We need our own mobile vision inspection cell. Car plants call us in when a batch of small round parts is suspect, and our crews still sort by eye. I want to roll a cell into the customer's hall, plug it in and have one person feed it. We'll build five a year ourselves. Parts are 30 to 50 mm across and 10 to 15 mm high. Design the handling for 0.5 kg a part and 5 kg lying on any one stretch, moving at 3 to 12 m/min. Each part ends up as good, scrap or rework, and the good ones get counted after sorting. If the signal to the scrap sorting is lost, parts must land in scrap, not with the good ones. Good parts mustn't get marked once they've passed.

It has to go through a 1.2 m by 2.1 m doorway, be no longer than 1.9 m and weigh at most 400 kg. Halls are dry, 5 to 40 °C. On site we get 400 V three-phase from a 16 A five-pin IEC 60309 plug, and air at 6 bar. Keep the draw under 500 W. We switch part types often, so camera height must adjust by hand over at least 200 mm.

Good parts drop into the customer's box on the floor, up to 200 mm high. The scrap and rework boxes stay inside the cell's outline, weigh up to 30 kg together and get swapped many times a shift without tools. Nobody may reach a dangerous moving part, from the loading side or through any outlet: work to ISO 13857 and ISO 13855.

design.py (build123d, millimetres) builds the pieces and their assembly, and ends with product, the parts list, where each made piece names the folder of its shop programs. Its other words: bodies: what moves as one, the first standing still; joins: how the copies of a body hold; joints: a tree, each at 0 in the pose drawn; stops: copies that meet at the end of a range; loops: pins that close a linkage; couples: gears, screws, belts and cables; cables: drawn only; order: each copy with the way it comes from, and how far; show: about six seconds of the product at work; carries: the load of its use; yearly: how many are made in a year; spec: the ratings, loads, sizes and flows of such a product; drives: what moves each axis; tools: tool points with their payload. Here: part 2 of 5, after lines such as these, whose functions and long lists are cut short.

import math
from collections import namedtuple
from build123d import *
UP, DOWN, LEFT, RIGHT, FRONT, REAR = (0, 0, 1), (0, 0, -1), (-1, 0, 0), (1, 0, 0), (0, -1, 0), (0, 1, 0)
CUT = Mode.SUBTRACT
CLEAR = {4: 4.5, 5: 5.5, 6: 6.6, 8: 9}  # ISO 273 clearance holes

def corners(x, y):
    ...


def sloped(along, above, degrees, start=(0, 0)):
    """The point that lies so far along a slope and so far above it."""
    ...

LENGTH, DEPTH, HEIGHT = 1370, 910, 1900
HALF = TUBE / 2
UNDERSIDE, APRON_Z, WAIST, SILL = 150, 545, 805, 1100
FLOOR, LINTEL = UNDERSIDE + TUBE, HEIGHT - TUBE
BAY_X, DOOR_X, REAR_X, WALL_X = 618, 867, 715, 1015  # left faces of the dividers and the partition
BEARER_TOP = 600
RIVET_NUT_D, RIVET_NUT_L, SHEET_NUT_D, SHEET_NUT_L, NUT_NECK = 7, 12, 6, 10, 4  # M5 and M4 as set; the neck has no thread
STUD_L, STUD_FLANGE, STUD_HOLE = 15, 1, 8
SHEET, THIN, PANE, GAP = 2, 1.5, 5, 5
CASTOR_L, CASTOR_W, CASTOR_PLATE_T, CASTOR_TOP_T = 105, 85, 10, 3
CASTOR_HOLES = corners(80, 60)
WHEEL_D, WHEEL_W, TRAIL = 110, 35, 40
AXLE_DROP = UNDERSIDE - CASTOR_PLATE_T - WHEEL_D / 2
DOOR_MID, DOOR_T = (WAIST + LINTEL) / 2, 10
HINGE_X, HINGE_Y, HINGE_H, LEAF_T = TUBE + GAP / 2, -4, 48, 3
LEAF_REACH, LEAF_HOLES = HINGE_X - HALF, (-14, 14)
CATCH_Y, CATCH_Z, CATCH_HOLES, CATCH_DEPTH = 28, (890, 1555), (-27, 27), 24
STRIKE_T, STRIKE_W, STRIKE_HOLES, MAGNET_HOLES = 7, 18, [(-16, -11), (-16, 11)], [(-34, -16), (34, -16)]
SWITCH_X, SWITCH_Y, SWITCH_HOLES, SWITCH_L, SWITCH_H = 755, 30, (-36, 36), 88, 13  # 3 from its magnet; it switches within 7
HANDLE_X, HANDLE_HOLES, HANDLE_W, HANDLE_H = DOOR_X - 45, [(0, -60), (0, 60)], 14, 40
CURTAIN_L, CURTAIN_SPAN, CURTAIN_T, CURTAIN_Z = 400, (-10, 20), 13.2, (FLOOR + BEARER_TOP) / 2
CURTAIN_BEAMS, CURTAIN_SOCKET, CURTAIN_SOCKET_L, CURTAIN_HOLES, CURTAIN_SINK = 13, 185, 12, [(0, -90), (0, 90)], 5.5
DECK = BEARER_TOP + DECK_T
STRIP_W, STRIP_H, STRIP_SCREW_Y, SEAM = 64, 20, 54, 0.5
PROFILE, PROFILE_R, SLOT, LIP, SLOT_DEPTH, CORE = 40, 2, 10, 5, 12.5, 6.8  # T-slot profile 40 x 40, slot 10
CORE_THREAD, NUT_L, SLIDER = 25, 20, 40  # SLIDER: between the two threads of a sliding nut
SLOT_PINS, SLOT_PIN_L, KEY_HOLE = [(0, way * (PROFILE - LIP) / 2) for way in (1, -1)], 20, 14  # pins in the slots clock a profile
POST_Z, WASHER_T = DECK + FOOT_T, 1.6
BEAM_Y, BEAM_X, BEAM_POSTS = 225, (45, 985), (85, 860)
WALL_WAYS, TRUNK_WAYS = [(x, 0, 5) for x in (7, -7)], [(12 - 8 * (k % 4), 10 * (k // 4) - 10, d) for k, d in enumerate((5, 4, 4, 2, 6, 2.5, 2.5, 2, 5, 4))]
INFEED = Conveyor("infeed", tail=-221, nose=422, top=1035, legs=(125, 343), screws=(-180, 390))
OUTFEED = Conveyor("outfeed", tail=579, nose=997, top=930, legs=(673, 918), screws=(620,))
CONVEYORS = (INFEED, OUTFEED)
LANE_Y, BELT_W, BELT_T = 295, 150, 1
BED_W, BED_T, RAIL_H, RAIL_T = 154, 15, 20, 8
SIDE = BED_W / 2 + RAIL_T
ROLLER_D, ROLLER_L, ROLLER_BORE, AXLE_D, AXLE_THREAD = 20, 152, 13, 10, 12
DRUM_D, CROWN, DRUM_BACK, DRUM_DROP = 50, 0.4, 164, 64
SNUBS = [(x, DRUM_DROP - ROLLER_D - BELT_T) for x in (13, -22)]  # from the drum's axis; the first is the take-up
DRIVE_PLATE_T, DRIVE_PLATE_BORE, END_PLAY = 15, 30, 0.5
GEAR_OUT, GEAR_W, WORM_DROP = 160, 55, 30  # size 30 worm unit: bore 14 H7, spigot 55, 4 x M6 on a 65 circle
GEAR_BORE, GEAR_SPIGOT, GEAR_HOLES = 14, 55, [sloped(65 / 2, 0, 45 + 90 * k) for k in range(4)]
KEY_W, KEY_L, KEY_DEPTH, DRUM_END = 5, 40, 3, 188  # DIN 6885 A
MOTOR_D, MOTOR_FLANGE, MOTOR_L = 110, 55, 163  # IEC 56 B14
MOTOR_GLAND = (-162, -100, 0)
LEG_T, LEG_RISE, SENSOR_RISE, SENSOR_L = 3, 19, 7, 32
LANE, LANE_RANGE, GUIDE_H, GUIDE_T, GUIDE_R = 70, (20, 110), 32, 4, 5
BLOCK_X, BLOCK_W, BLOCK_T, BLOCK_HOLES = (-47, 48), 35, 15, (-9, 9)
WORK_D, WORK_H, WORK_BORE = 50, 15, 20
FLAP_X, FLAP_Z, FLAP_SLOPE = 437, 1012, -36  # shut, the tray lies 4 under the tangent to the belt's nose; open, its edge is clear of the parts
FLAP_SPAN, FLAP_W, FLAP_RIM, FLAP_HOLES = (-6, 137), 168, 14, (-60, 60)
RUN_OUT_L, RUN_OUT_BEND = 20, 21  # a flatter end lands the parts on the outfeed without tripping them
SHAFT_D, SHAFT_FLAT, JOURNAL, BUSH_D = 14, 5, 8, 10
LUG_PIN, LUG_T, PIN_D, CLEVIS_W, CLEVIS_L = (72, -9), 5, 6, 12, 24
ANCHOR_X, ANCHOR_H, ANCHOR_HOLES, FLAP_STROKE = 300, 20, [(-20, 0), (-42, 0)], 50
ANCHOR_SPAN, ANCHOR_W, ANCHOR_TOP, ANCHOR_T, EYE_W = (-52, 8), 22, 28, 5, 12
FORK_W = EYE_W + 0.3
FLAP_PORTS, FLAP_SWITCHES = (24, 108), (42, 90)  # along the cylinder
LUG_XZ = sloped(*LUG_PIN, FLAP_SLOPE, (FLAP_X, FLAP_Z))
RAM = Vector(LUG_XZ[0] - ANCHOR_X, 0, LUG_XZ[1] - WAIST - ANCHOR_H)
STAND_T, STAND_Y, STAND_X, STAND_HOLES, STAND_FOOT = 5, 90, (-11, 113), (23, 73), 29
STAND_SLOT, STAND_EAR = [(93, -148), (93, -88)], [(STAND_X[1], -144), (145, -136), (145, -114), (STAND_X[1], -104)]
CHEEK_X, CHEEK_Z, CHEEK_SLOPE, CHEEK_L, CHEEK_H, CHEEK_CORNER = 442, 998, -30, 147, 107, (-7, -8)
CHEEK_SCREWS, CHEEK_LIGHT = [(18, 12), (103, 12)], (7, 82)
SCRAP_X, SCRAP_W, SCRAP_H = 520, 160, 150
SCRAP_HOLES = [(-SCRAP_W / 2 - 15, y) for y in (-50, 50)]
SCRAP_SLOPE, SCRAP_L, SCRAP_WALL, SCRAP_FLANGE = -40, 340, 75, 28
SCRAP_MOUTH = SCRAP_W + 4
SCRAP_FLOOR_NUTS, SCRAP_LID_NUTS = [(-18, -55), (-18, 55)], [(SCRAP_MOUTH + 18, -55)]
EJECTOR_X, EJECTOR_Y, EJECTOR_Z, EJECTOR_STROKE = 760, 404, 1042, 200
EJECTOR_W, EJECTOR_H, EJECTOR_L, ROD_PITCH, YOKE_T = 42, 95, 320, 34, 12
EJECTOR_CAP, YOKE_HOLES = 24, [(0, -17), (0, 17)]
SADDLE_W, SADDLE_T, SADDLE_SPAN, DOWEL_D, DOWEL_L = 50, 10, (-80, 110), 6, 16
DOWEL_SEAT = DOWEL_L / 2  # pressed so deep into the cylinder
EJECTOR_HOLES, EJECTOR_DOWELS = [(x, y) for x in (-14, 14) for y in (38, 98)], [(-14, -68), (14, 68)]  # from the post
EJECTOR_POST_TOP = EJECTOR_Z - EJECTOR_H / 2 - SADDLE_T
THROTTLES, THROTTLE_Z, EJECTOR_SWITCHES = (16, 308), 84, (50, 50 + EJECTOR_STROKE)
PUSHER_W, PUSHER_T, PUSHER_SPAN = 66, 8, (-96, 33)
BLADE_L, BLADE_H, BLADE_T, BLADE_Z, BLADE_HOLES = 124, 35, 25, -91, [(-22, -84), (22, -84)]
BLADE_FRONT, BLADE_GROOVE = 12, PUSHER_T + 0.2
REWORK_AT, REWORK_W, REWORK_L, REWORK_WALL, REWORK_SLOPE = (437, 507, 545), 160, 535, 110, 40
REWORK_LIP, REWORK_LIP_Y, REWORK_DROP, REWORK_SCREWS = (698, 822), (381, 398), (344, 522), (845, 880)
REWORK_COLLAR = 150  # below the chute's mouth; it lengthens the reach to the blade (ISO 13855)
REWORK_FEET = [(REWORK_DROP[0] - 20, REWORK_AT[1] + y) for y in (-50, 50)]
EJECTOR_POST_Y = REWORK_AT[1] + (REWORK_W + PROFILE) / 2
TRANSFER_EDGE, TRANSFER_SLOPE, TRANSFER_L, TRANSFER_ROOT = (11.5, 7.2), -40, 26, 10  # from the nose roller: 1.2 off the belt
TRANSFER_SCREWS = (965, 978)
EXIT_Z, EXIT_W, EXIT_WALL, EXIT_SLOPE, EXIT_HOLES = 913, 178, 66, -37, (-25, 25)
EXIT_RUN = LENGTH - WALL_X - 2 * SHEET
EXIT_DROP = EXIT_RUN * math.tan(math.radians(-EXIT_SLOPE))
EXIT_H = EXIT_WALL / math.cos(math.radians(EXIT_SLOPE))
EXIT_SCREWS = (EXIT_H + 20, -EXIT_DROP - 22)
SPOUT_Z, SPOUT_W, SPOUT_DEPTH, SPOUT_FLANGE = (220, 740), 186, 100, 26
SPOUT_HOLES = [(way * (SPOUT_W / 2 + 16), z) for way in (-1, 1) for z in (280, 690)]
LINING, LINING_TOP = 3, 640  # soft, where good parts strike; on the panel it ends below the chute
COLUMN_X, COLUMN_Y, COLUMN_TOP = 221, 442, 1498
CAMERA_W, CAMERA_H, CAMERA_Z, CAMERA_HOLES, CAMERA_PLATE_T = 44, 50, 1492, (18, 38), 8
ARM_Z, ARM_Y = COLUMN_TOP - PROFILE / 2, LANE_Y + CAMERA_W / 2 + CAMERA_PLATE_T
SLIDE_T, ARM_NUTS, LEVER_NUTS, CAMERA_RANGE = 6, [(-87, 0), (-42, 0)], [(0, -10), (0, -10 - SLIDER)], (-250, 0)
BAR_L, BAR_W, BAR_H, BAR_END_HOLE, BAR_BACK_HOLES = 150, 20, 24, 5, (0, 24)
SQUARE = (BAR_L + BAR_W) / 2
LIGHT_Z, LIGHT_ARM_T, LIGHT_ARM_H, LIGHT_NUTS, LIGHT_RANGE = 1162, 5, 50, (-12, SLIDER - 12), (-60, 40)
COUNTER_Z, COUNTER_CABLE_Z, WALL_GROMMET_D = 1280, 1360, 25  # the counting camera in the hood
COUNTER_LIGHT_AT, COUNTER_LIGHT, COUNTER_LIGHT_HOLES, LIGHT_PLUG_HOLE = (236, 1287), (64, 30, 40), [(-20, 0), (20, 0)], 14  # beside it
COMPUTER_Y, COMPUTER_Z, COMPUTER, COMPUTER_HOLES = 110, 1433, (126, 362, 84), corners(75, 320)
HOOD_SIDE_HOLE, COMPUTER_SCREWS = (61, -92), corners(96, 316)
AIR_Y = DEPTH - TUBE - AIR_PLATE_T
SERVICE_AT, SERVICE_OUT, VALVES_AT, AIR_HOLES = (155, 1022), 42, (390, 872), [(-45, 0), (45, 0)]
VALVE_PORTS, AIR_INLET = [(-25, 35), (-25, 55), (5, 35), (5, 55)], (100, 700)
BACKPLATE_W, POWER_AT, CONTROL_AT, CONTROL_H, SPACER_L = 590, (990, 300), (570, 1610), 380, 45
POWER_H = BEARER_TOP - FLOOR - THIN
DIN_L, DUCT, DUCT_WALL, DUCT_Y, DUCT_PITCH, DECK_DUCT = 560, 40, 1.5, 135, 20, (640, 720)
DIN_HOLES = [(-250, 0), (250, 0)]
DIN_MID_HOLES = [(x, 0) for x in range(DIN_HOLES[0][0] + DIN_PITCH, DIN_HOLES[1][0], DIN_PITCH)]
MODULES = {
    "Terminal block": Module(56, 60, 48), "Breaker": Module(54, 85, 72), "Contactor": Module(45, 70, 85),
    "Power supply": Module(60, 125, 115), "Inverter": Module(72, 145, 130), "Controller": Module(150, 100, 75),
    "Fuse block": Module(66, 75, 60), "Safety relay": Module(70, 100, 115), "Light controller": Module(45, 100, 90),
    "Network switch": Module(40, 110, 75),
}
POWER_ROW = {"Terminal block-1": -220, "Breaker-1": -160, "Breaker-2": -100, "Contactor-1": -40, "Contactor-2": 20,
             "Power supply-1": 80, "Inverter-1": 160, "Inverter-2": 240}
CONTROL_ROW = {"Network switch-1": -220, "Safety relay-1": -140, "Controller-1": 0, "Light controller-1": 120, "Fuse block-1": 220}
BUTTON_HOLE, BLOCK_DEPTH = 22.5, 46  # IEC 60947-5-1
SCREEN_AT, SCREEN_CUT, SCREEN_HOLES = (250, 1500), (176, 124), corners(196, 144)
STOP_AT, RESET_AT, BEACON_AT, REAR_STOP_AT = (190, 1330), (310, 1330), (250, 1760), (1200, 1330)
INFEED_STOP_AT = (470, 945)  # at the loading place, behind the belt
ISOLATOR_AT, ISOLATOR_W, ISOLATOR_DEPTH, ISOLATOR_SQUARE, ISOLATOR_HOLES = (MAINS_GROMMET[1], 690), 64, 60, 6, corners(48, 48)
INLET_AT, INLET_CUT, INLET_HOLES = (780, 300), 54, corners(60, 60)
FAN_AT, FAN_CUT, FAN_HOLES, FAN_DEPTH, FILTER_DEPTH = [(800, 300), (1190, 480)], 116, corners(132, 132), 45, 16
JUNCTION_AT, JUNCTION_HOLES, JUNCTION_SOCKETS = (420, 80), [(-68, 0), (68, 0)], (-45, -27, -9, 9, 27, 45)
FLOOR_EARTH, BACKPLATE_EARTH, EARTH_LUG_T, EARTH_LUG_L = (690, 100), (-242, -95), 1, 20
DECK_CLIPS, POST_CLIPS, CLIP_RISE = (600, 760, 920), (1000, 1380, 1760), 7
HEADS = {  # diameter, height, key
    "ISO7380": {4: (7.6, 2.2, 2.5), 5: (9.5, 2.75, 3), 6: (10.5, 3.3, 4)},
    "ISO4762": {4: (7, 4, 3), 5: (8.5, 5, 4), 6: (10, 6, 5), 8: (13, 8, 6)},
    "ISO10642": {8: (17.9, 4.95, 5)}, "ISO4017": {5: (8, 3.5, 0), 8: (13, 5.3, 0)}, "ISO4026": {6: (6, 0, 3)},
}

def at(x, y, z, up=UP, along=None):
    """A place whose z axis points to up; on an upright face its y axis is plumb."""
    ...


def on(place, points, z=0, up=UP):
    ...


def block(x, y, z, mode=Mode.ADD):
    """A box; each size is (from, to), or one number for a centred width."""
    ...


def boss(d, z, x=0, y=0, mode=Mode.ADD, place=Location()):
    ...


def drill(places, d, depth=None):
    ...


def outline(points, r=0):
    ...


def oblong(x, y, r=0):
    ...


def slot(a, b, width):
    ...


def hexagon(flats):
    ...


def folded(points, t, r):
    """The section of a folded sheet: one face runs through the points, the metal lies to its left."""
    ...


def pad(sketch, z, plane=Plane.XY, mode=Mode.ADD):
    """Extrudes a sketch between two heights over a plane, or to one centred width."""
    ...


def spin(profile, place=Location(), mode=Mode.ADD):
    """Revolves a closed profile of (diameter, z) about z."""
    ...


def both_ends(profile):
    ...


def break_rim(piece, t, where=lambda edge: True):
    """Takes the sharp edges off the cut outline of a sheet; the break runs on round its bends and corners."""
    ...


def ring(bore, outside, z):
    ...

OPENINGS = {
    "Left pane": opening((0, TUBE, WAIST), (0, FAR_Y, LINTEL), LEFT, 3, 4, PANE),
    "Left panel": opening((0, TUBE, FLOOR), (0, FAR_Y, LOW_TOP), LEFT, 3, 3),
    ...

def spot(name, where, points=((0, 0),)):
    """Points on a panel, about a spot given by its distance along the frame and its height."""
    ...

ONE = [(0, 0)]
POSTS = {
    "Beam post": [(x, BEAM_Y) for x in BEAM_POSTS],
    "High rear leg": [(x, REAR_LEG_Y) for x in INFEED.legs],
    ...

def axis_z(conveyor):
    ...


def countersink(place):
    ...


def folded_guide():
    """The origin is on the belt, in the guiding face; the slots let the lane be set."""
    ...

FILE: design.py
def make_front_guide():
    with BuildPart() as piece:
        add(folded_guide())
        break_rim(piece, GUIDE_T)
    return piece.part


def make_rear_guide():
    with BuildPart() as piece:
        mirror(make_front_guide(), Plane.XZ)
    return piece.part


def make_guide_block():
    top = INFEED.top + GUIDE_H - axis_z(INFEED)
    with BuildPart() as piece:
        block(BLOCK_W, BLOCK_T, (-RAIL_H / 2, top))
        drill([at(x, 0, 0, FRONT) for x in BLOCK_HOLES], CLEAR[5])
        drill([(0, 0, top)], 6, 14)
    return piece.part


# ---------------------------------------------------------------- Flap, ejector and chutes

STAND_SCREWS = [sloped(*where, CHEEK_SLOPE, (CHEEK_X - FLAP_X, CHEEK_Z - FLAP_Z)) for where in CHEEK_SCREWS]


def stand_plate(bottom):
    """The upright of a flap stand, about the flap's axis."""
    (left, right), crest = STAND_X, (40, 12)
    shoulder = crest[1] + (right - crest[0]) * math.tan(math.radians(FLAP_SLOPE))
    pad(outline([(left, bottom), (right, bottom), (right, shoulder), crest, (left + 7, crest[1]), (left, crest[1] - 7)]), (-STAND_T, 0))
    drill([(0, 0)], BUSH_D)
    drill(STAND_SCREWS, 5)


def make_front_stand():
    level = WAIST - PROFILE / 2 - FLAP_Z
    with BuildPart() as piece:
        stand_plate(level - 12)
        pad(outline(STAND_EAR), (-STAND_T, 0))
        pad(slot(*STAND_SLOT, CLEAR[6]), (-STAND_T, 0), mode=CUT)
        for x in STAND_HOLES:
            pad(slot((x, level - 2), (x, level + 14), CLEAR[6]), (-STAND_T, 0), mode=CUT)
    return piece.part


def make_rear_stand():
    level = DECK - FLAP_Z
    with BuildPart() as piece:
        stand_plate(level + 20)
        pad(folded([(level + 30, 0), (level, 0), (level, -STAND_FOOT - 10)], STAND_T, 8), STAND_X, Plane.YZ)
        drill([at(x, level, -STAND_FOOT, FRONT) for x in STAND_HOLES], CLEAR[6], STAND_T)
    return piece.part


def make_cheek():
    x, y = CHEEK_CORNER
    with BuildPart() as piece:
        with BuildSketch():
            add(oblong((x, x + CHEEK_L), (y, y + CHEEK_H), 2))
            for along, above in CHEEK_SCREWS:
                add(slot((along, above - 10), (along, above + 12), CLEAR[5]), mode=CUT)
        extrude(amount=-SHEET)
        drill([(CHEEK_LIGHT[0], CHEEK_LIGHT[1] + BAR_END_HOLE)], CLEAR[4])
    return piece.part


def make_flap():
    w, rim, (start, end) = FLAP_W / 2, SHAFT_FLAT + FLAP_RIM, FLAP_SPAN
    knee = (end, SHAFT_FLAT)
    with BuildPart() as piece:
        pad(folded([(rim, w), (SHAFT_FLAT, w), (SHAFT_FLAT, -w), (rim, -w)], SHEET, SHEET), (start, end - 10), Plane.YZ)
        pad(folded([(start, SHAFT_FLAT), knee, sloped(RUN_OUT_L, 0, RUN_OUT_BEND, knee)], SHEET, SHEET), FLAP_W - 4 * SHEET)
        drill([at(0, 0, z, REAR) for z in FLAP_HOLES], CLEAR[4])
    return piece.part


def make_flap_lug():
    top = SHAFT_FLAT - LUG_PIN[1]
    with BuildPart() as piece:
        with BuildSketch() as sketch:
            add(outline([(-7, -8), (7, -8), (13, top), (-13, top)]))
            fillet(sketch.vertices().group_by(Axis.Y)[0], 7)
        extrude(amount=LUG_T / 2, both=True)
        drill([(0, 0)], PIN_D)
    return piece.part


def make_flap_shaft():
    shoulder, end, journal = STAND_Y - 1 - END_PLAY, STAND_Y + STAND_T - END_PLAY - 0.2, JOURNAL - 0.08
    with BuildPart() as piece:
        spin(both_ends([(SHAFT_D, shoulder), (journal, shoulder), (journal, end - 0.5), (journal - 1, end), (0, end)]))
        block(SHAFT_D, (SHAFT_FLAT, SHAFT_D), 2 * end, CUT)
        drill([at(0, 0, z, REAR) for z in FLAP_HOLES], 4)
    return piece.part


def make_cylinder_foot():
    """A fork for the eye of an ISO 6432 cylinder, bore 16."""
    with BuildPart() as piece:
        block(ANCHOR_SPAN, ANCHOR_W, (0, ANCHOR_TOP))
        block(ANCHOR_SPAN, FORK_W, (ANCHOR_T, ANCHOR_TOP), CUT)
        drill([at(0, 0, ANCHOR_H, FRONT)], PIN_D)
        drill(ANCHOR_HOLES, CLEAR[6])
    return piece.part


def make_scrap_duct_half():
    w = SCRAP_W / 2 + THIN
    with BuildPart() as piece:
        pad(folded([(w - 2, w), (-w, w), (-w, 2 - w)], THIN, THIN), (3 * THIN, SCRAP_H))
        pad(folded([(-w - 25, 0), (THIN - w, 0), (THIN - w, 20)], THIN, THIN), SCRAP_W - 20, Plane.XZ)
        drill(SCRAP_HOLES, CLEAR[5])
    return piece.part


def make_pusher_plate():
    w, (low, high) = PUSHER_W / 2, PUSHER_SPAN
    with BuildPart() as piece:
        pad(outline([(-w, low), (w, low), (w, high - 12), (w - 10, high), (10 - w, high), (-w, high - 12)], 3), (-PUSHER_T, 0))
        drill(YOKE_HOLES, CLEAR[6])
        drill(BLADE_HOLES, 5)
    return piece.part


def make_sweep_bar():
    """The pusher plate stands in its groove, so that only acetal meets the part."""
    with BuildPart() as piece:
        block(BLADE_L, BLADE_H, (-BLADE_T, 0))
        block(BLADE_L, (PUSHER_SPAN[0] - BLADE_Z, BLADE_H / 2), (-BLADE_FRONT - BLADE_GROOVE, -BLADE_FRONT), CUT)
        drill([(x, y - BLADE_Z) for x, y in BLADE_HOLES], CLEAR[5])
    return piece.part


def slope_plane(degrees):
    """Square to a slope in the xz plane: x across the slope, y above it."""
    x, z = sloped(1, 0, degrees)
    return Plane((0, 0, 0), REAR, (x, 0, z))


WALL_ROOT = 3 * THIN


def over(x, above, degrees):
    """The point at x that lies so far above a slope through the origin."""
    return (x, x * math.tan(math.radians(degrees)) + above / math.cos(math.radians(degrees)))


def trough(width, span, degrees, rim):
    """A floor whose top lies on a slope, and two walls that stand width apart; rim is their outline from the end of the span back."""
    w = width / 2
    pad(folded([(w, WALL_ROOT), (w, 0), (-w, 0), (-w, WALL_ROOT)], THIN, THIN), span, slope_plane(degrees))
    wall = outline([*[sloped(along, WALL_ROOT, degrees) for along in span], *rim])
    pad(wall, (w, w + THIN), Plane.XZ)
    pad(wall, (-w - THIN, -w), Plane.XZ)


def rework_roof(z):
    """Where the top of the rework chute's walls reaches this height."""
    return ((z - over(0, REWORK_WALL, REWORK_SLOPE)[1]) / math.tan(math.radians(REWORK_SLOPE)), z)


REWORK_PEAK = sloped(REWORK_L, 14, REWORK_SLOPE)


def make_rework_chute():
    """Its lip reaches to the conveyor's rail, and its floor and walls go down through the deck."""
    x0, y0, z0 = REWORK_AT
    w, top, end, lip = REWORK_W / 2, REWORK_PEAK[1], REWORK_DROP[0] + 3 - x0, OUTFEED.top - 2 * THIN - z0
    with BuildPart() as piece:
        trough(REWORK_W - 2 * THIN, (0, REWORK_L), REWORK_SLOPE, [REWORK_PEAK, rework_roof(top), over(end, REWORK_WALL, REWORK_SLOPE), (end, -REWORK_COLLAR), (-2, -REWORK_COLLAR)])
        block((end, end + THIN), REWORK_W, (-REWORK_COLLAR, 60))  # the collar's ends; the second clears the scrap spout
        block((-2 - THIN, -2), REWORK_W, (-REWORK_COLLAR, -4))
        pad(folded([*[(y - y0, lip) for y in REWORK_LIP_Y], (-w, top + 4), (-w, top - 5)], THIN, THIN), tuple(x - x0 for x in REWORK_LIP), Plane.YZ)
        drill([at(EJECTOR_X - x0, w, z - z0, REAR) for z in REWORK_SCREWS], CLEAR[6], THIN)
    return piece.part


def make_rework_lid():
    x0, y0, z0 = REWORK_AT
    with BuildPart() as piece:
        pad(folded([(REWORK_FEET[0][0] - 10 - x0, DECK - z0), rework_roof(DECK - z0), rework_roof(REWORK_PEAK[1])], THIN, THIN), REWORK_W, Plane.XZ)
        drill([(x - x0, y - y0, DECK - z0) for x, y in REWORK_FEET], CLEAR[6], THIN)
    return piece.part


SCRAP_ROOF = [sloped(SCRAP_L, SCRAP_WALL, SCRAP_SLOPE), over(SCRAP_MOUTH, SCRAP_WALL, SCRAP_SLOPE)]


def make_scrap_spout():
    """Hangs under the deck's scrap hole, and opens toward the back of the bay."""
    start = 12
    with BuildPart() as piece:
        pad(folded([sloped(SCRAP_L, 0, SCRAP_SLOPE), (0, 0), (-SCRAP_FLANGE, 0)], THIN, THIN), SCRAP_MOUTH - 4 * THIN, Plane.XZ)
        trough(SCRAP_MOUTH, (start, SCRAP_L), SCRAP_SLOPE, [*SCRAP_ROOF, (SCRAP_MOUTH, -SEAM), (start + 3, -SEAM)])
        drill(SCRAP_FLOOR_NUTS, SHEET_NUT_D, THIN)
    return piece.part


def make_scrap_lid():
    with BuildPart() as piece:
        pad(folded([(SCRAP_MOUTH + SCRAP_FLANGE, 0), (SCRAP_MOUTH, 0), *SCRAP_ROOF[::-1]], THIN, THIN), SCRAP_MOUTH + 2 * THIN, Plane.XZ)
        drill(SCRAP_LID_NUTS, SHEET_NUT_D, THIN)
    return piece.part


def make_transfer_plate():
    """Takes parts off the outfeed's nose and closes its nip; the ears are screwed to the side rails."""
    w, edge = SIDE + THIN, Pos(TRANSFER_EDGE[0], 0, TRANSFER_EDGE[1])
    plane = Plane(edge * slope_plane(TRANSFER_SLOPE).location)
    back = TRANSFER_SCREWS[0] - OUTFEED.nose - 8
    ear = outline([(3, 8), (back, 8), (back, -17), (8, -17), *[sloped(along, -WALL_ROOT, TRANSFER_SLOPE, TRANSFER_EDGE) for along in (TRANSFER_ROOT, 0)]])
    with BuildPart() as piece:
        pad(folded([(w, -WALL_ROOT), (w, 0), (-w, 0), (-w, -WALL_ROOT)], THIN, THIN), (0, TRANSFER_ROOT), plane)
        pad(oblong(2 * (SIDE - WALL_ROOT), (-THIN, 0)), (0, TRANSFER_L), plane)
        pad(ear, (SIDE, w), Plane.XZ)
        pad(ear, (-w, -SIDE), Plane.XZ)
        pad(slot((0, 0), (0, RAIL_H), 10), 2 * w, Plane.XZ, CUT)  # clears the axle screws
        drill([at(x - OUTFEED.nose, 0, 0, FRONT) for x in TRANSFER_SCREWS], CLEAR[5])
    return piece.part


EXIT_ROOF = [over(x, EXIT_WALL, EXIT_SLOPE) for x in (EXIT_RUN - THIN, THIN)]


def make_exit_chute():
    length = math.hypot(EXIT_RUN, EXIT_DROP)
    with BuildPart() as piece:
        pad(folded([(EXIT_RUN, EXIT_SCREWS[1] - 12), (EXIT_RUN, -EXIT_DROP), sloped(SHEET, 0, EXIT_SLOPE)], THIN, THIN), EXIT_W - 4 * THIN, Plane.XZ)
        trough(EXIT_W, (SHEET, length - 6), EXIT_SLOPE, EXIT_ROOF)
        drill([at(EXIT_RUN, y, EXIT_SCREWS[1], RIGHT) for y in EXIT_HOLES], SHEET_NUT_D, THIN)
    return piece.part


def make_exit_lid():
    with BuildPart() as piece:
        pad(folded([(0, EXIT_SCREWS[0] + 12), (0, EXIT_H), EXIT_ROOF[0]], THIN, THIN), EXIT_W + 2 * THIN, Plane.XZ)
        drill([at(0, y, EXIT_SCREWS[0], RIGHT) for y in EXIT_HOLES], SHEET_NUT_D, THIN)
    return piece.part


def folded_outlet_spout():
    """Covers the outlet, and leads the good parts down to a box on the floor. The origin is on the panel's face, at floor level."""
    w, (low, high) = SPOUT_W / 2, SPOUT_Z
    hat = [(0, w + SPOUT_FLANGE), (0, w), (SPOUT_DEPTH, w)]
    with BuildPart() as piece:
        pad(folded(hat + [(x, -y) for x, y in hat[::-1]], THIN, THIN), (low, high - 2 * THIN))
        pad(folded([(1, high), (SPOUT_DEPTH, high), (SPOUT_DEPTH, low)], THIN, THIN), SPOUT_W - 4 * THIN, Plane.XZ)
        drill([at(0, y, z, RIGHT) for y, z in SPOUT_HOLES], CLEAR[5], THIN)
    return piece.part


def make_spout_lining():
    """Lies on the spout's three walls."""
    w, (low, high) = SPOUT_W / 2, SPOUT_Z
    with BuildPart() as piece:
        pad(folded([(5, -w), (SPOUT_DEPTH, -w), (SPOUT_DEPTH, w), (5, w)], LINING, 1), (low + 5, high - 5))
    return piece.part


def make_panel_lining():
    """Lies on the outlet panel, behind the spout; the heads of the chute's screws are sunk in it."""
    with BuildPart() as piece:
        block((0, LINING), SPOUT_W - 16, (SPOUT_Z[0] + 5, LINING_TOP))
        drill([at(0, y, EXIT_Z + EXIT_SCREWS[1], RIGHT) for y in EXIT_HOLES], 11)
    return piece.part


def make_outlet_spout():
    """The mouth is broken on both edges, the flanges and the top on the outside."""
    with BuildPart() as piece:
        add(folded_outlet_spout())
        break_rim(piece, THIN, lambda edge: round(edge.center().Z, 1) in (SPOUT_Z[0], SPOUT_Z[1] + THIN) or round(edge.center().X, 1) == THIN)
    return piece.part


# ---------------------------------------------------------------- Camera station

def make_slide_plate():
    h, left, low = PROFILE / 2, ARM_NUTS[0][0] - 15, LEVER_NUTS[1][1] - 15
    with BuildPart() as piece:
        pad(outline([(left, -h), (-h, -h), (-h, low), (h, low), (h, h), (left, h)], 3), (0, SLIDE_T))
        drill(ARM_NUTS + LEVER_NUTS, CLEAR[6])
    return piece.part


CAMERA_SCREWS = [(0, CAMERA_Z + z - ARM_Z) for z in CAMERA_HOLES]


def make_camera_plate():
    with BuildPart() as piece:
        block(50, (-PROFILE / 2, CAMERA_SCREWS[1][1] + 8), (0, CAMERA_PLATE_T))
        drill(CAMERA_SCREWS, CLEAR[4])
        drill(SLOT_PINS[:1], SLOT)
        countersink(at(0, 0, CAMERA_PLATE_T))
    return piece.part


def make_light_arm():
    """The origin is the middle of the rear bar light's back."""
    face, column = -PROFILE / 2 - LIGHT_ARM_T, COLUMN_Y - LANE_Y - SQUARE - BAR_W / 2
    h, high = LIGHT_ARM_H / 2, LIGHT_NUTS[1] + 13
    with BuildPart() as piece:
        pad(folded([(face, 25), (face, 0), (BAR_BACK_HOLES[1] + 10, 0)], LIGHT_ARM_T, 8), LIGHT_ARM_H)
        pad(outline([(20, -h), (column + 28, -h), (column + 28, high), (column - 12, high), (20, h)]),
            (face, face + LIGHT_ARM_T), Plane.YZ)
        drill([at(face, column, z, LEFT) for z in LIGHT_NUTS], CLEAR[6], LIGHT_ARM_T)
        drill([at(x, 0, 0, FRONT) for x in BAR_BACK_HOLES], CLEAR[4], LIGHT_ARM_T)
    return piece.part


def make_corner_block():
    with BuildPart() as piece:
        Box(BAR_W, BAR_W, BAR_H)
        drill([at(0, 0, BAR_END_HOLE, RIGHT), at(0, 0, -BAR_END_HOLE, REAR)], CLEAR[4])
    return piece.part


# ---------------------------------------------------------------- Bought: fasteners

def make_screw(standard, d, length):
    head, high, key = HEADS[standard][d]
    shank = [(0, -length), (d - 1.2, -length), (d, 0.6 - length)]
    top = high if standard in ("ISO7380", "ISO4762") else 0
    with BuildPart() as piece:
        if standard == "ISO7380":
            with BuildSketch(Plane.XZ):
                with BuildLine():
                    Polyline((0.2 * head, high), (0, high), *[(x / 2, z) for x, z in shank], (d / 2, 0), (head / 2, 0), (head / 2, 0.15 * high))
                    RadiusArc((0.2 * head, high), (head / 2, 0.15 * high), 0.6 * head)
                make_face()
            revolve(axis=Axis.Z)
        elif standard == "ISO4762":
            spin(shank + [(d, 0), (head, 0), (head, 0.9 * high), (0.9 * head, high), (0, high)])
        elif standard == "ISO10642":
            spin(shank + [(d, -high), (head, 0), (0, 0)])
        else:
            spin(shank + [(d, 0), (0, 0)])
        if key:
            pad(hexagon(key), (top - d / 2 + 0.3, top), mode=CUT)
        else:
            pad(hexagon(head), (0, high))
    return piece.part


def make_nut(d, flats, high):
    with BuildPart() as piece:
        pad(hexagon(flats), (0, high))
        drill([(0, 0)], d)
    return piece.part


def make_flange_nut():
    with BuildPart() as piece:
        spin([(0, 0), (11.8, 0), (11.8, 1), (7.6, 2), (7.6, 7.1), (0, 7.1)])
        pad(hexagon(8), (0, 5))
        drill([(0, 0)], 5)
    return piece.part


def make_weld_stud():
    with BuildPart() as piece:
        spin([(0, 0), (6.5, 0), (6.5, STUD_FLANGE), (5, STUD_FLANGE), (5, STUD_L), (0, STUD_L)])
    return piece.part


def make_washer():
    return ring(8.4, 16, (0, WASHER_T))


def make_chute_washer():
    return ring(6.4, 18, (0, WASHER_T))


def make_snub_spacer():
    return ring(4.3, 8, (0, RAIL_T))


def make_slot_pin():  # the slit is left off
    d = SLOT + 0.04
    with BuildPart() as piece:
        spin([(6.5, 0), (d - 1, 0), (d, 1), (d, SLOT_PIN_L - 1), (d - 1, SLOT_PIN_L), (6.5, SLOT_PIN_L)])
    return piece.part


def make_dowel():
    with BuildPart() as piece:
        boss(DOWEL_D, (0, DOWEL_L))
        chamfer(piece.edges().filter_by(GeomType.CIRCLE), 0.6)
    return piece.part


def make_rivet_nut():  # the small head and the bulge behind the wall are left off
    return ring(5, RIVET_NUT_D, (-RIVET_NUT_L, 0))


def make_sheet_nut():  # the small head and the bulge behind the sheet are left off
    return ring(4, SHEET_NUT_D, (-SHEET_NUT_L, 0))


def make_slot_nut(spread=0):
    """The origin is in the profile's face, over the first thread; the slot runs along x."""
    flank = [(6, -10.8), (SLOT - 0.5, -7.3), (SLOT - 0.5, -LIP), (SLOT / 2 - 0.1, -LIP), (SLOT / 2 - 0.1, -1)]
    with BuildPart() as piece:
        pad(outline(flank + [(-y, z) for y, z in flank[::-1]]), (-NUT_L / 2, spread + NUT_L / 2), Plane.YZ)
        drill([(x, 0) for x in {0, spread}], 6)
    return piece.part


def make_clamp_lever():
    with BuildPart() as piece:
        spin([(0, -16), (6, -16), (6, 0), (13, 0), (14, 22), (10, 26), (0, 26)])
        pad(outline([(0, 14), (45, 26), (45, 33), (0, 24)], 2), 9, Plane.XZ)
    return piece.part

def make_end_cap():
    with BuildPart() as piece:
        pad(oblong(PROFILE, PROFILE, PROFILE_R), (0, 3))
        boss(CORE + 0.06, (-10, 0))
    return piece.part


def make_clevis_pin(grip=CLEVIS_W):
    d, w = PIN_D - 0.05, grip / 2
    with BuildPart() as piece:
        spin([(0, w + 2), (9, w + 2), (9, w), (d, w), (d, -w - 0.2), (4, -w - 0.2), (4, -w - 0.95), (d, -w - 0.95),
              (d, -w - 2.5), (d - 1, -w - 3), (0, -w - 3)])
    return piece.part


def make_pin_clip():
    with BuildPart() as piece:
        add(ring(4, 9.3, (0, 0.7)))
        block(3.3, (-5, 0), 2, CUT)
    return piece.part


def make_bush():
    with BuildPart() as piece:
        spin([(JOURNAL, -STAND_T), (BUSH_D + 0.04, -STAND_T), (BUSH_D + 0.04, 0), (15, 0), (15, 1), (JOURNAL, 1)])
    return piece.part


def make_grommet(hole, wall, ways):
    """A split sealing plug that closes round each cable."""
    with BuildPart() as piece:
        spin([(0, 2), (hole + 4, 2), (hole + 4, 0), (hole, 0), (hole, -wall), (hole + 1.4, -wall), (hole - 1, -wall - 2), (0, -wall - 2)])
        for x, y, d in ways:
            drill([(x, y)], d)
    return piece.part


def make_earth_lug():
    with BuildPart() as piece:
        add(ring(5.3, 10, (0, EARTH_LUG_T)))
        block((4, 12), 4, (0, EARTH_LUG_T))
        block((10, EARTH_LUG_L), 4, (0, 4))
    return piece.part


def make_cable_clip():
    with BuildPart() as piece:
        pad(oblong(19, 19, 2), (0, 3))
        spin([(8, -1.5), (10, -1.5), (10, 1.5), (8, 1.5)], at(0, 0, CLIP_RISE + 0.5, RIGHT))
    return piece.part


def make_inner_ring(bearing):
    return ring(bearing.bore, bearing.split, (0, bearing.width))


def make_outer_ring(bearing):
    return ring(bearing.split + 0.4, bearing.outside, (0, bearing.width))


# ---------------------------------------------------------------- Bought: castors and door fittings

def make_castor_top():
    with BuildPart() as piece:
        pad(oblong(CASTOR_L, CASTOR_W, 8), (-CASTOR_TOP_T, 0))
        spin([(0, -3), (64, -3), (60, -11), (14, -11), (14, -19.2), (24, -19.2), (24, -22), (0, -22)])
        drill(CASTOR_HOLES, CLEAR[8])
    return piece.part


def make_castor_fork():
    w = WHEEL_W / 2 + 1.5
    cheek = outline([(-30, -12), (TRAIL - 14, -AXLE_DROP - 14), (TRAIL + 14, -AXLE_DROP - 14), (TRAIL + 14, -12)])
    with BuildPart() as piece:
        spin([(14.1, -11.1), (64, -11.1), (68, -19.1), (14.1, -19.1)])
        for side in (-1, 1):
            pad(cheek, (side * w, side * (w + 3)), Plane.XZ)
        fillet(piece.edges().filter_by(Axis.Y).group_by(Axis.Z)[0], 13)
        block((25, TRAIL + 14), 2 * w + 1, (-19, -12))
        pad(folded([(TRAIL + 10, -19), (72, -22), (86, -38), (108, -38)], 3, 3), WHEEL_W, Plane.XZ)  # brake pedal
        axle = Plane(at(TRAIL, 0, -AXLE_DROP, FRONT))
        boss(12, (-w - 3, w + 3), place=axle.location)
        for side in (-1, 1):
            pad(hexagon(13), (side * (w + 3), side * (w + 8)), axle)
    return piece.part


def make_castor_wheel():
    w = WHEEL_W / 2
    with BuildPart() as piece:
        spin(both_ends([(WHEEL_D, w), (WHEEL_D - 22, w), (WHEEL_D - 28, w - 8), (36, w - 8), (30, w + 1.2), (12.1, w + 1.2)]))
        fillet(piece.edges().filter_by(GeomType.CIRCLE).group_by(SortBy.RADIUS)[-1], 3)
    return piece.part


def make_frame_leaf():
    h = HINGE_H / 2
    with BuildPart() as piece:
        block((-32, -2), (-HINGE_Y - LEAF_T, -HINGE_Y), HINGE_H)
        boss(8, (-h, h))
        block(8.6, 10, h + 0.4, CUT)
        boss(3.9, (-h, h))
        drill([at(-LEAF_REACH, 0, z, FRONT) for z in LEAF_HOLES], CLEAR[5])
    return piece.part


def make_door_leaf():
    h = HINGE_H / 2
    with BuildPart() as piece:
        block((4.3, 32), (-HINGE_Y - LEAF_T, -HINGE_Y), HINGE_H)
        block((2, 5), (-HINGE_Y - LEAF_T, -HINGE_Y), h)
        boss(8, (-h / 2, h / 2))
        drill([(0, 0)], 4)
        drill([at(LEAF_REACH, 0, z, FRONT) for z in LEAF_HOLES], CLEAR[5])
    return piece.part


def make_door_catch():
    face = CATCH_Y - DOOR_T - STRIKE_T
    with BuildPart() as piece:
        pad(oblong(2 * face, 70, 8), (0, 4))
        pad(oblong(2 * face, 40, 2), (0, CATCH_DEPTH))
        drill([(0, y) for y in CATCH_HOLES], CLEAR[5])
    return piece.part


def make_strike():
    with BuildPart() as piece:
        pad(oblong((-GAP - STRIKE_W, -GAP), 36, 2), (-STRIKE_T, 0))
        drill(STRIKE_HOLES, 4)
    return piece.part


def make_door_switch():
    with BuildPart() as piece:
        pad(oblong(SWITCH_L, 20, 3), (0, SWITCH_H))
        with Locations(*[(x, 0, SWITCH_H) for x in SWITCH_HOLES]):
            CounterBoreHole(CLEAR[5] / 2, 5.5, 3)
    return piece.part


def make_switch_magnet():
    with BuildPart() as piece:
        pad(oblong(SWITCH_L, (-GAP - STRIKE_W, -GAP), 2), (-STRIKE_T, 0))
        drill(MAGNET_HOLES, 4)
    return piece.part


def make_door_handle():
    """The origin is the middle of its back."""
    inner, outer = [HANDLE_HOLES[1][1] + way * HANDLE_W / 2 for way in (-1, 1)]
    with BuildPart() as piece:
        pad(outline([(-outer, 0), (-outer, HANDLE_H), (outer, HANDLE_H), (outer, 0), (inner, 0), (inner, HANDLE_H - 12),
                     (-inner, HANDLE_H - 12), (-inner, 0)], 2), HANDLE_W, Plane.YZ)
        drill([at(*hole, 0, DOWN) for hole in HANDLE_HOLES], 5, 12)
    return piece.part


def make_light_curtain_sender():
    """The origin is on its back, between its screws; the beams leave toward +z."""
    with BuildPart() as piece:
        pad(oblong(CURTAIN_SPAN, CURTAIN_L, 2), (0, CURTAIN_T))
        block((CURTAIN_BEAMS - 4, CURTAIN_BEAMS + 4), CURTAIN_L - 4, (CURTAIN_T - 1, CURTAIN_T), CUT)  # the sunk face of the optics
        boss(12, (0, CURTAIN_SOCKET_L), place=at(CURTAIN_SPAN[1], CURTAIN_SOCKET, CURTAIN_T / 2, RIGHT))  # M12 socket
        with Locations(*[(x, y, CURTAIN_T) for x, y in CURTAIN_HOLES]):
            CounterBoreHole(CLEAR[6] / 2, 5.5, CURTAIN_SINK)
    return piece.part


def make_light_curtain_receiver():
    with BuildPart() as piece:
        mirror(make_light_curtain_sender(), Plane.YZ)
    return piece.part


# ---------------------------------------------------------------- Bought: belts and gearmotors

def wrap(wheels):
    """The face inside a band that runs clockwise round wheels (x, y, radius); a negative radius bends it back."""
    spans = []
    for (x0, y0, r0), (x1, y1, r1) in zip(wheels, wheels[1:] + wheels[:1]):
        turn = math.degrees(math.atan2(y1 - y0, x1 - x0) + math.acos((r0 - r1) / math.hypot(x1 - x0, y1 - y0)))
        spans.append((sloped(r0, 0, turn, (x0, y0)), sloped(r1, 0, turn, (x1, y1))))
    with BuildSketch() as sketch:
        with BuildLine():
            for (a, b), (c, _) in zip(spans, spans[1:] + spans[:1]):
                TangentArc(b, c, tangent=Line(a, b) % 1)
        make_face()
    return sketch.sketch


def belt(conveyor):
    """As fitted, stretched by 0.3%. From here the take-up draws in 15 of belt or lets out 13; a belt's length varies by 8 either way."""
    r = ROLLER_D / 2
    snubs = [(x - DRUM_BACK, y - DRUM_DROP, -r - BELT_T) for x, y in SNUBS]
    wheels = [(conveyor.tail - conveyor.nose, 0, r), (0, 0, r), snubs[0], (-DRUM_BACK, -DRUM_DROP, DRUM_D / 2), snubs[1]]
    with BuildPart() as piece:
        pad(wrap([(x, y, radius + BELT_T) for x, y, radius in wheels]), BELT_W)
        pad(wrap(wheels), BELT_W, mode=CUT)
    return piece.part


def make_infeed_belt():
    return belt(INFEED)


def make_outfeed_belt():
    return belt(OUTFEED)


WORM = at(0, -WORM_DROP, 0, LEFT)  # the gearmotor's origin is the middle of its worm wheel
MOTOR_END = MOTOR_FLANGE + MOTOR_L


def make_gear_case():
    w = GEAR_W / 2
    with BuildPart() as piece:
        pad(oblong(80, (-57, 40), 6), GEAR_W)
        pad(oblong(70, (-52, 35), 4), (w - 6, w), mode=CUT)
        boss(58, (0, w))
        for x, y in GEAR_HOLES:
            pad(slot((x / 2, y / 2), (1.5 * x, 1.5 * y), 5), (0, w))
            boss(13, (0, w), x, y)
        block(70, (-40, -35), (0, w))
        spin([(0, w), (48, w), (43, w + 15), (39, w + 17), (0, w + 17)])  # cap over the shaft's end
        boss(GEAR_SPIGOT - 0.06, (-w - 2, 0))
        spin([(0, 40), (50, 40), (54, 48), (80, 48), (80, MOTOR_FLANGE), (0, MOTOR_FLANGE)], WORM)
        boss(54, (-11, 11), mode=CUT)
        boss(37, (-w - 2, w + 10), mode=CUT)
        spin([(0, -37), (30, -37), (30, -28), (24, -28), (24, MOTOR_FLANGE), (0, MOTOR_FLANGE)], WORM, CUT)
        drill([(x, y, z) for x, y in GEAR_HOLES for z in (-w, w)], 6, 11)
    return piece.part


def make_motor_housing():
    x, y, _ = MOTOR_GLAND
    with BuildPart() as piece:
        spin([(0, MOTOR_FLANGE), (80, MOTOR_FLANGE), (80, 59), (MOTOR_D, 59), (MOTOR_D, MOTOR_END), (0, MOTOR_END)], WORM)
        fillet(piece.edges().filter_by(GeomType.CIRCLE).group_by(SortBy.RADIUS)[-1], 6)
        pad(oblong((x + 12, -66), (y - 18, -55), 4), 80)  # terminal box
        pad(hexagon(18), (-12, 0), Plane(at(*MOTOR_GLAND, LEFT)))
        spin([(0, MOTOR_FLANGE), (24, MOTOR_FLANGE), (24, 58), (30, 58), (30, 67), (90, 67), (90, 200), (30, 200), (30, 209), (0, 209)], WORM, CUT)
    return piece.part


def make_motor_stator():
    with BuildPart() as piece:
        spin([(50, 100), (56, 100), (56, 80), (82, 80), (82, 100), (90, 100), (90, 165), (82, 165), (82, 185), (56, 185), (56, 165), (50, 165)], WORM)
    return piece.part


def make_worm_rotor():  # the worm is drawn as its core
    with BuildPart() as piece:
        spin([(0, -36.5), (9.95, -36.5), (9.95, -27.9), (15, -27.9), (15, 57.9), (9.95, 57.9), (9.95, 67.1), (15, 67.1), (15, 98), (49.2, 98),
              (49.2, 167), (15, 167), (15, 199.9), (9.95, 199.9), (9.95, 208.5), (0, 208.5)], WORM)
    return piece.part


def make_worm_wheel():
    with BuildPart() as piece:
        spin(both_ends([(44, 9), (28, 9), (28, 10.9), (24.95, 10.9), (24.95, 31.5), (GEAR_BORE + 1, 31.5), (GEAR_BORE, 31)]))
        block(KEY_W, (0, GEAR_BORE / 2 + 2.3), 63, CUT)
    return piece.part


def make_worm_bearing():
    return ring(10, 30, (0, 9))


def make_wheel_bearing():
    return ring(25, 37, (0, 7))


def make_shaft_seal():
    return ring(25, 37, (0, 6))


def make_key():
    reach = (KEY_L - KEY_W) / 2 - 0.1
    with BuildPart() as piece:
        pad(slot((-reach, 0), (reach, 0), KEY_W), (0, KEY_W), Plane.ZX)
    return piece.part


# ---------------------------------------------------------------- Bought: air

def make_flap_cylinder():
    """ISO 6432, bore 16, along z from its eye."""
    with BuildPart() as piece:
        spin([(0, 14), (20, 14), (20, 32), (17.5, 32), (17.5, 100), (20, 100), (20, 116), (16, 116), (16, 132), (6.05, 132), (6.05, 100),
              (16, 100), (16, 82 - FLAP_STROKE), (0, 82 - FLAP_STROKE)])
        pad(slot((0, 0), (0, 14), 13), EYE_W, Plane.YZ)
        drill([at(0, 0, 0, RIGHT)], PIN_D)
        for z in FLAP_PORTS:
            boss(9, (9, 22), place=at(0, 0, z, RIGHT))  # throttles
        for z in FLAP_SWITCHES:
            block(6, (8.2, 14), (z - 8, z + 8))
    return piece.part


def make_flap_rod():
    with BuildPart() as piece:
        spin([(0, 82), (15.9, 82), (15.9, 100), (6, 100), (6, RAM.length - 13), (0, RAM.length - 13)])
    return piece.part


def make_rod_clevis():
    """ISO 8140, M6."""
    with BuildPart() as piece:
        block(CLEVIS_W, CLEVIS_W, (-CLEVIS_L, 7))
        block(6, 20, (-12, 7), CUT)
        drill([at(0, 0, 0, RIGHT)], PIN_D)
        drill([(0, 0, -CLEVIS_L)], 6, 12)
    return piece.part


def under_ejector(points):
    """Places in the cylinder's underside, given from its post."""
    return [at(x, -EJECTOR_H / 2, EJECTOR_Y - EJECTOR_POST_Y - y, FRONT) for x, y in points]


def make_ejector_cylinder():
    """The origin is the middle of the face that the rods leave, toward +z."""
    with BuildPart() as piece:
        with BuildSketch():
            RectangleRounded(EJECTOR_W, EJECTOR_H, 3)
            with GridLocations(EJECTOR_W, 0, 2, 1):
                Rectangle(8, 8, mode=CUT)  # grooves for the reed switches
        extrude(amount=-EJECTOR_L)
        seam = oblong(EJECTOR_W + 2, EJECTOR_H + 2) - oblong(EJECTOR_W - 1, EJECTOR_H - 1, 2.5)
        for back in (EJECTOR_CAP, EJECTOR_L - EJECTOR_CAP):
            pad(seam, (-back - 0.5, 0.5 - back), mode=CUT)  # end caps
        for y in (-ROD_PITCH, ROD_PITCH):
            boss(12.05, (10 - EJECTOR_L, 0), 0, y, CUT)
        spin([(0, 0), (10.1, 0), (10.1, -40), (25, -40), (25, -60 - EJECTOR_STROKE), (0, -60 - EJECTOR_STROKE)], mode=CUT)
        for back in THROTTLES:
            spin([(0, 47), (12, 47), (12, 74), (16, 74), (16, 92), (9, 95), (0, 95)], at(0, 0, -back, REAR))
        for back in EJECTOR_SWITCHES:
            block((EJECTOR_W / 2 - 4, EJECTOR_W / 2), 8, (-back - 12, 12 - back))
        drill(under_ejector(EJECTOR_HOLES), 6, 12)
        drill(under_ejector(EJECTOR_DOWELS), DOWEL_D, DOWEL_SEAT)  # H7, for ISO 2338 m6 dowels
    return piece.part


def make_ejector_rods():
    with BuildPart() as piece:
        pad(oblong(EJECTOR_W - 4, EJECTOR_H - 4, 3), (EJECTOR_STROKE + 2, EJECTOR_STROKE + 2 + YOKE_T))
        drill([(x, y, EJECTOR_STROKE + 2) for x, y in YOKE_HOLES], 6, YOKE_T)
        for y in (-ROD_PITCH, ROD_PITCH):
            boss(12, (-100, EJECTOR_STROKE + 2), 0, y)
        spin([(0, -60), (24.9, -60), (24.9, -40), (10, -40), (10, EJECTOR_STROKE + 2), (0, EJECTOR_STROKE + 2)])
    return piece.part


def make_service_unit():
    """Shut-off valve, filter regulator with gauge, and soft-start and dump valve, G1/4, on one wall bracket."""
    with BuildPart() as piece:
        block(110, 30, (0, SERVICE_OUT))
        boss(22, (-75, 75), place=at(0, 0, SERVICE_OUT, RIGHT))
        for x, below, above in ((-48, (22, -85), (30, 72)), (0, (42, -118), (36, 80)), (48, (22, -110), (30, 62))):
            pad(oblong((x - 23, x + 23), 54, 4), (SERVICE_OUT - 24, SERVICE_OUT + 24))
            spin([(0, below[1]), (below[0] - 10, below[1]), (below[0], below[1] + 6), (below[0], 0), (16, 0), (16, 38),
                  (above[0], 38), (above[0] - 3, above[1]), (0, above[1])], at(x, 0, SERVICE_OUT, REAR))
        boss(34, (SERVICE_OUT, SERVICE_OUT + 34))
        block(8, (-100, -42), (SERVICE_OUT + 18, SERVICE_OUT + 24), CUT)  # sight slot in the bowl guard
        drill(AIR_HOLES, 5, 10)
    return piece.part


def make_valve_block():
    with BuildPart() as piece:
        pad(oblong(135, (-25, 0), 3), (0, 75))
        for x in (-55, -25, 5, 35):
            pad(oblong((x - 11, x + 11), (-5, 24), 2), (4, 72))
        block((50, 66), (0, 18), (15, 60))  # multi-pin plug
        for x, z in VALVE_PORTS:
            boss(10, (0, 8), place=at(x, -25, z, FRONT))
        block(110, 20, (0, 12))
        drill(AIR_HOLES, 5, 10)
    return piece.part


def make_air_inlet():
    with BuildPart() as piece:
        pad(hexagon(22), (0, 6))
        boss(16, (-16, 0))
        boss(12, (6, 24))
        drill([(0, 0)], 5)
    return piece.part


# ---------------------------------------------------------------- Bought: optics and electrics

def make_camera():
    """The origin is the middle of the C-mount's face; the back with its two M4 holes is toward +y."""
    with BuildPart() as piece:
        pad(oblong(CAMERA_W, CAMERA_W, 3), (0, CAMERA_H))
        for (x, y, _), d in zip(WALL_WAYS, (12, 8)):
            boss(d, (CAMERA_H, CAMERA_H + 8), x, y)  # sockets: M12 for Ethernet, M8 for trigger and strobe
        drill([(0, 0)], 25.4, 8)
        drill([at(0, CAMERA_W / 2, z, REAR) for z in CAMERA_HOLES], 4, 8)
    return piece.part


def make_lens():
    with BuildPart() as piece:
        spin([(0, 4), (25.4, 4), (25.4, 0), (30, 0), (30, -10), (34, -10), (34, -22), (31, -22), (31, -28), (35, -28), (35, -48), (29, -48), (27, -43), (0, -43)])
    return piece.part


def make_bar_light():
    """Along x; the slanted face toward -y and down is the luminous one."""
    w, h = BAR_W / 2, BAR_H / 2
    with BuildPart() as piece:
        pad(outline([(-1, -h), (w, -h), (w, h), (-w, h), (-w, -3)], 1), BAR_L, Plane.YZ)
        drill([at(x, 0, z, RIGHT) for x, z in corners(BAR_L, 2 * BAR_END_HOLE)], 4, 12)
        drill([at(x, w, 0, REAR) for x in BAR_BACK_HOLES], 4, 8)
    return piece.part


def make_counting_light():
    """The origin is the middle of its back; the luminous face is toward -y."""
    width, high, deep = COUNTER_LIGHT
    with BuildPart() as piece:
        pad(oblong(width, high, 2), (0, deep))
        block(width - 8, (-high / 2, 1 - high / 2), (4, deep - 4), CUT)
        boss(8, (-8, 0))  # M8 socket
        drill(COUNTER_LIGHT_HOLES, 4, 8)
    return piece.part


def make_sensor():
    with BuildPart() as piece:
        spin([(0, 0), (8, 0), (8, SENSOR_L - 6), (6, SENSOR_L - 6), (5, SENSOR_L), (0, SENSOR_L)])
    return piece.part


def make_reflector():
    with BuildPart() as piece:
        pad(oblong(PROFILE - 2 * PROFILE_R, (0, LEG_RISE - 1), 2), (0, 3))
    return piece.part


def make_junction_box():
    with BuildPart() as piece:
        pad(oblong(150, 30, 4), (0, 2))
        pad(oblong(120, 30, 4), (0, 20))
        for x in JUNCTION_SOCKETS:
            boss(10, (20, 28), x)
        drill(JUNCTION_HOLES, CLEAR[4])
    return piece.part


def make_vision_computer():
    width, high, deep = COMPUTER
    with BuildPart() as piece:
        pad(oblong(width, high, 3), (0, deep))
        for y in (-45, -15, 15, 45):
            boss(14, (-8, 0), 0, y)  # M12 sockets
        drill(COMPUTER_HOLES, 4, 8)
        for x, y in COMPUTER_SCREWS:  # the cover's screws, sunk
            boss(10, (deep - 3, deep), x, y, CUT)
            boss(8, (deep - 3, deep - 0.5), x, y)
    return piece.part


def make_din_rail():
    """EN 60715, 35 x 7.5."""
    with BuildPart() as piece:
        pad(folded([(-17.5, 6.5), (-13.5, 6.5), (-13.5, 0), (13.5, 0), (13.5, 6.5), (17.5, 6.5)], 1, 0.3), DIN_L, Plane.YZ)
        drill(DIN_HOLES + DIN_MID_HOLES, CLEAR[4])
    return piece.part


def make_module(name):
    """A unit that clips on the rail, with its terminals on a step above and below."""
    width, high, deep = MODULES[name]
    with BuildPart() as piece:
        block(width, high, (4.5, deep - 12))
        block(width, high - 30, (4.5, deep))
        block(width, 35, (6.5, 7.5), CUT)
        block(width, 33.8, (0, 6.5), CUT)
        with Locations((0, 0, deep - 12)), GridLocations(20, high - 15, 2 * (width // 35), 2):
            Hole(2.5, 3)
    return piece.part


def make_wiring_duct():
    with BuildPart() as piece:
        block(DIN_L, DUCT, (0, DUCT))
        block(DIN_L, DUCT - 2 * DUCT_WALL, (DUCT_WALL, DUCT), CUT)
        with Locations((0, 0, 5 + DUCT / 2)), GridLocations(DUCT_PITCH, 0, DIN_L // DUCT_PITCH, 1):
            Box(12, DUCT, DUCT, mode=CUT)
        drill(DIN_HOLES, CLEAR[4])
    return piece.part


def make_duct_lid():
    with BuildPart() as piece:
        block(DIN_L, DUCT + 2 * DUCT_WALL, (DUCT - 3, DUCT + DUCT_WALL))
        block(DIN_L, DUCT, (0, DUCT), CUT)
    return piece.part


def make_screen():
    width, high = SCREEN_CUT
    with BuildPart() as piece:
        pad(oblong(width + 36, high + 36, 6), (0, 10))
        pad(oblong(width - 2, high - 2, 4), (-32, 0))
        block(154, 90, (9, 10), CUT)
        drill(SCREEN_HOLES, 4, 8)
    return piece.part


def operator(head):
    with BuildPart() as piece:
        spin([(0, -14), (22, -14), (22, 0), *head])
    return piece.part


def make_stop_button():
    return operator([(30, 0), (30, 12), (20, 12), (20, 20), (40, 20), (40, 28), (30, 33), (0, 34)])


def make_reset_button():
    return operator([(30, 0), (29, 10), (23, 10), (23, 12), (0, 12)])


def make_beacon():
    return operator([(50, 0), (50, 12), (46, 12), (44, 40), (30, 50), (0, 52)])


def make_isolator_knob():
    with BuildPart() as piece:
        add(operator([(48, 0), (46, 16), (0, 16)]))
        pad(oblong(ISOLATOR_W, ISOLATOR_W, 4), (0, 4))
        pad(oblong(12, 54, 4), (16, 32))
        block(ISOLATOR_SQUARE, ISOLATOR_SQUARE, (-25, 0))
        drill(ISOLATOR_HOLES, CLEAR[4])
    return piece.part


def make_isolator():
    with BuildPart() as piece:
        pad(oblong(ISOLATOR_W, ISOLATOR_W, 4), (-ISOLATOR_DEPTH, 0))
        drill(ONE, 22, 15)
        block(ISOLATOR_SQUARE, ISOLATOR_SQUARE, (-25, 0), CUT)
        drill(ISOLATOR_HOLES, 4, 8)
    return piece.part


def make_contact_block():
    with BuildPart() as piece:
        pad(oblong(40, 44, 3), (-BLOCK_DEPTH, 0))
        drill([(0, 0)], 22, 15)
    return piece.part


def make_mains_inlet():
    """IEC 60309, 16 A, five poles."""
    with BuildPart() as piece:
        pad(oblong(75, 75, 6), (0, 4))
        spin([(0, -30), (INLET_CUT - 2, -30), (INLET_CUT - 2, 0), (62, 0), (62, 42), (56, 42), (56, 6), (0, 6)])
        with Locations((0, 0, 20)), PolarLocations(14, 5):
            Cylinder(2.5, 30)
        drill(INLET_HOLES, CLEAR[4])
    return piece.part


def make_vent(deep):
    with BuildPart() as piece:
        pad(oblong(148, 148, 6), (0, 4))
        pad(oblong(FAN_CUT - 2, FAN_CUT - 2, 4), (-deep, 0))
        boss(104, (-deep, 0), mode=CUT)
        with GridLocations(0, 12, 1, 9):
            Box(104, 7, 8, mode=CUT)
        block(110, 10, (-deep, 3 - deep))
        boss(40, (-deep, -6))
        drill(FAN_HOLES, CLEAR[4])
    return piece.part


def make_workpiece():
    return ring(WORK_BORE, WORK_D, (0, WORK_H))


# ---------------------------------------------------------------- Places

def lane(x, z, out=0, up=FRONT):
    """A place on a cross axis of the conveyors, so far toward up from the middle of the lane."""
    return at(x, LANE_Y + up[1] * out, z, up)


def drum_at(conveyor, dx=0, dz=0):
    return (conveyor.nose - DRUM_BACK + dx, axis_z(conveyor) - DRUM_DROP + dz)


def rollers(conveyor):
    return [(conveyor.tail, axis_z(conveyor)), (conveyor.nose, axis_z(conveyor)), *[drum_at(conveyor, *snub) for snub in SNUBS]]


def in_slot(post, z, way):
    """On the face of an upright profile, along its slot."""
    return at(post[0] + way[0] * PROFILE / 2, post[1] + way[1] * PROFILE / 2, z, way, UP)


def fitted(name, where, points=ONE, z=0, up=UP):
    return on(OPENINGS[name].place, spot(name, where, points), z, up)


def lifted(places, z):
    return [place * Pos(0, 0, z) for place in places]


SIDES = (FRONT, REAR)
NEAR, BACK, END = HALF, DEPTH - HALF, LENGTH - HALF
LEVELS = (FLOOR - HALF, WAIST - HALF, HEIGHT - HALF)
CASTORS = [Pos(LENGTH / 2 + x, DEPTH / 2 + y, UNDERSIDE - CASTOR_PLATE_T) for x, y in corners(LENGTH - CASTOR_L, DEPTH - CASTOR_W)]
GEARS = [lane(*drum_at(c), GEAR_OUT) for c in CONVEYORS]
ROLLERS = [where for c in CONVEYORS for where in rollers(c)]
TAKE_UPS = [ROLLERS.index(drum_at(c, *SNUBS[0])) + 1 for c in CONVEYORS]
FLAP = lane(FLAP_X, FLAP_Z) * Rot(0, 0, FLAP_SLOPE)
FLAP_RAM = at(ANCHOR_X, BEAM_Y, WAIST + ANCHOR_H, tuple(RAM), REAR)
CHEEKS = lane(CHEEK_X, CHEEK_Z) * Rot(0, 0, CHEEK_SLOPE)
FLAP_LIGHT = CHEEKS * at(*CHEEK_LIGHT, 0, REAR, DOWN)
PINS = [at(ANCHOR_X, BEAM_Y, WAIST + ANCHOR_H, REAR), at(LUG_XZ[0], BEAM_Y, LUG_XZ[1], REAR)]
EJECTOR = at(EJECTOR_X, EJECTOR_Y, EJECTOR_Z, FRONT)
PUSHER = EJECTOR * Pos(0, 0, EJECTOR_STROKE + 2 + YOKE_T + PUSHER_T)
SADDLE = Pos(EJECTOR_X, EJECTOR_POST_Y, EJECTOR_POST_TOP)
COLUMN = POSTS["Column"][0]
SLIDE = at(COLUMN_X + PROFILE / 2, COLUMN_Y, ARM_Z, RIGHT)
CAMERA_PLATE = at(COLUMN_X, ARM_Y, ARM_Z, FRONT)
CAMERAS = [Pos(COLUMN_X, LANE_Y, CAMERA_Z), at(WALL_X - CAMERA_W / 2, LANE_Y, COUNTER_Z, UP, FRONT)]
QUARTERS = [Pos(COLUMN_X, LANE_Y, LIGHT_Z) * Rot(0, 0, 90 * k) * Pos(0, SQUARE) for k in range(4)]
AIR = at(0, AIR_Y, 0, FRONT)
POWER = at(*POWER_AT, BEARER_TOP - POWER_H / 2, FRONT)
CONTROL = at(WALL_X + 2 * SHEET + SPACER_L, *CONTROL_AT, RIGHT)
ON_RAIL = {name: plate * Pos(x, 0) for plate, row in ((POWER, POWER_ROW), (CONTROL, CONTROL_ROW)) for name, x in row.items()}
DUCTS = [plate * Pos(0, y) for plate in (POWER, CONTROL) for y in (-DUCT_Y, DUCT_Y)] + [Pos(*DECK_DUCT, DECK)]
BUTTONS = {
    "Stop button": fitted("Operator panel", STOP_AT) + fitted("Upper back", REAR_STOP_AT) + fitted("Left pane", INFEED_STOP_AT),
    "Reset button": fitted("Operator panel", RESET_AT),
    "Beacon": fitted("Operator panel", BEACON_AT),
    "Isolator knob": fitted("Outlet panel", ISOLATOR_AT),
}
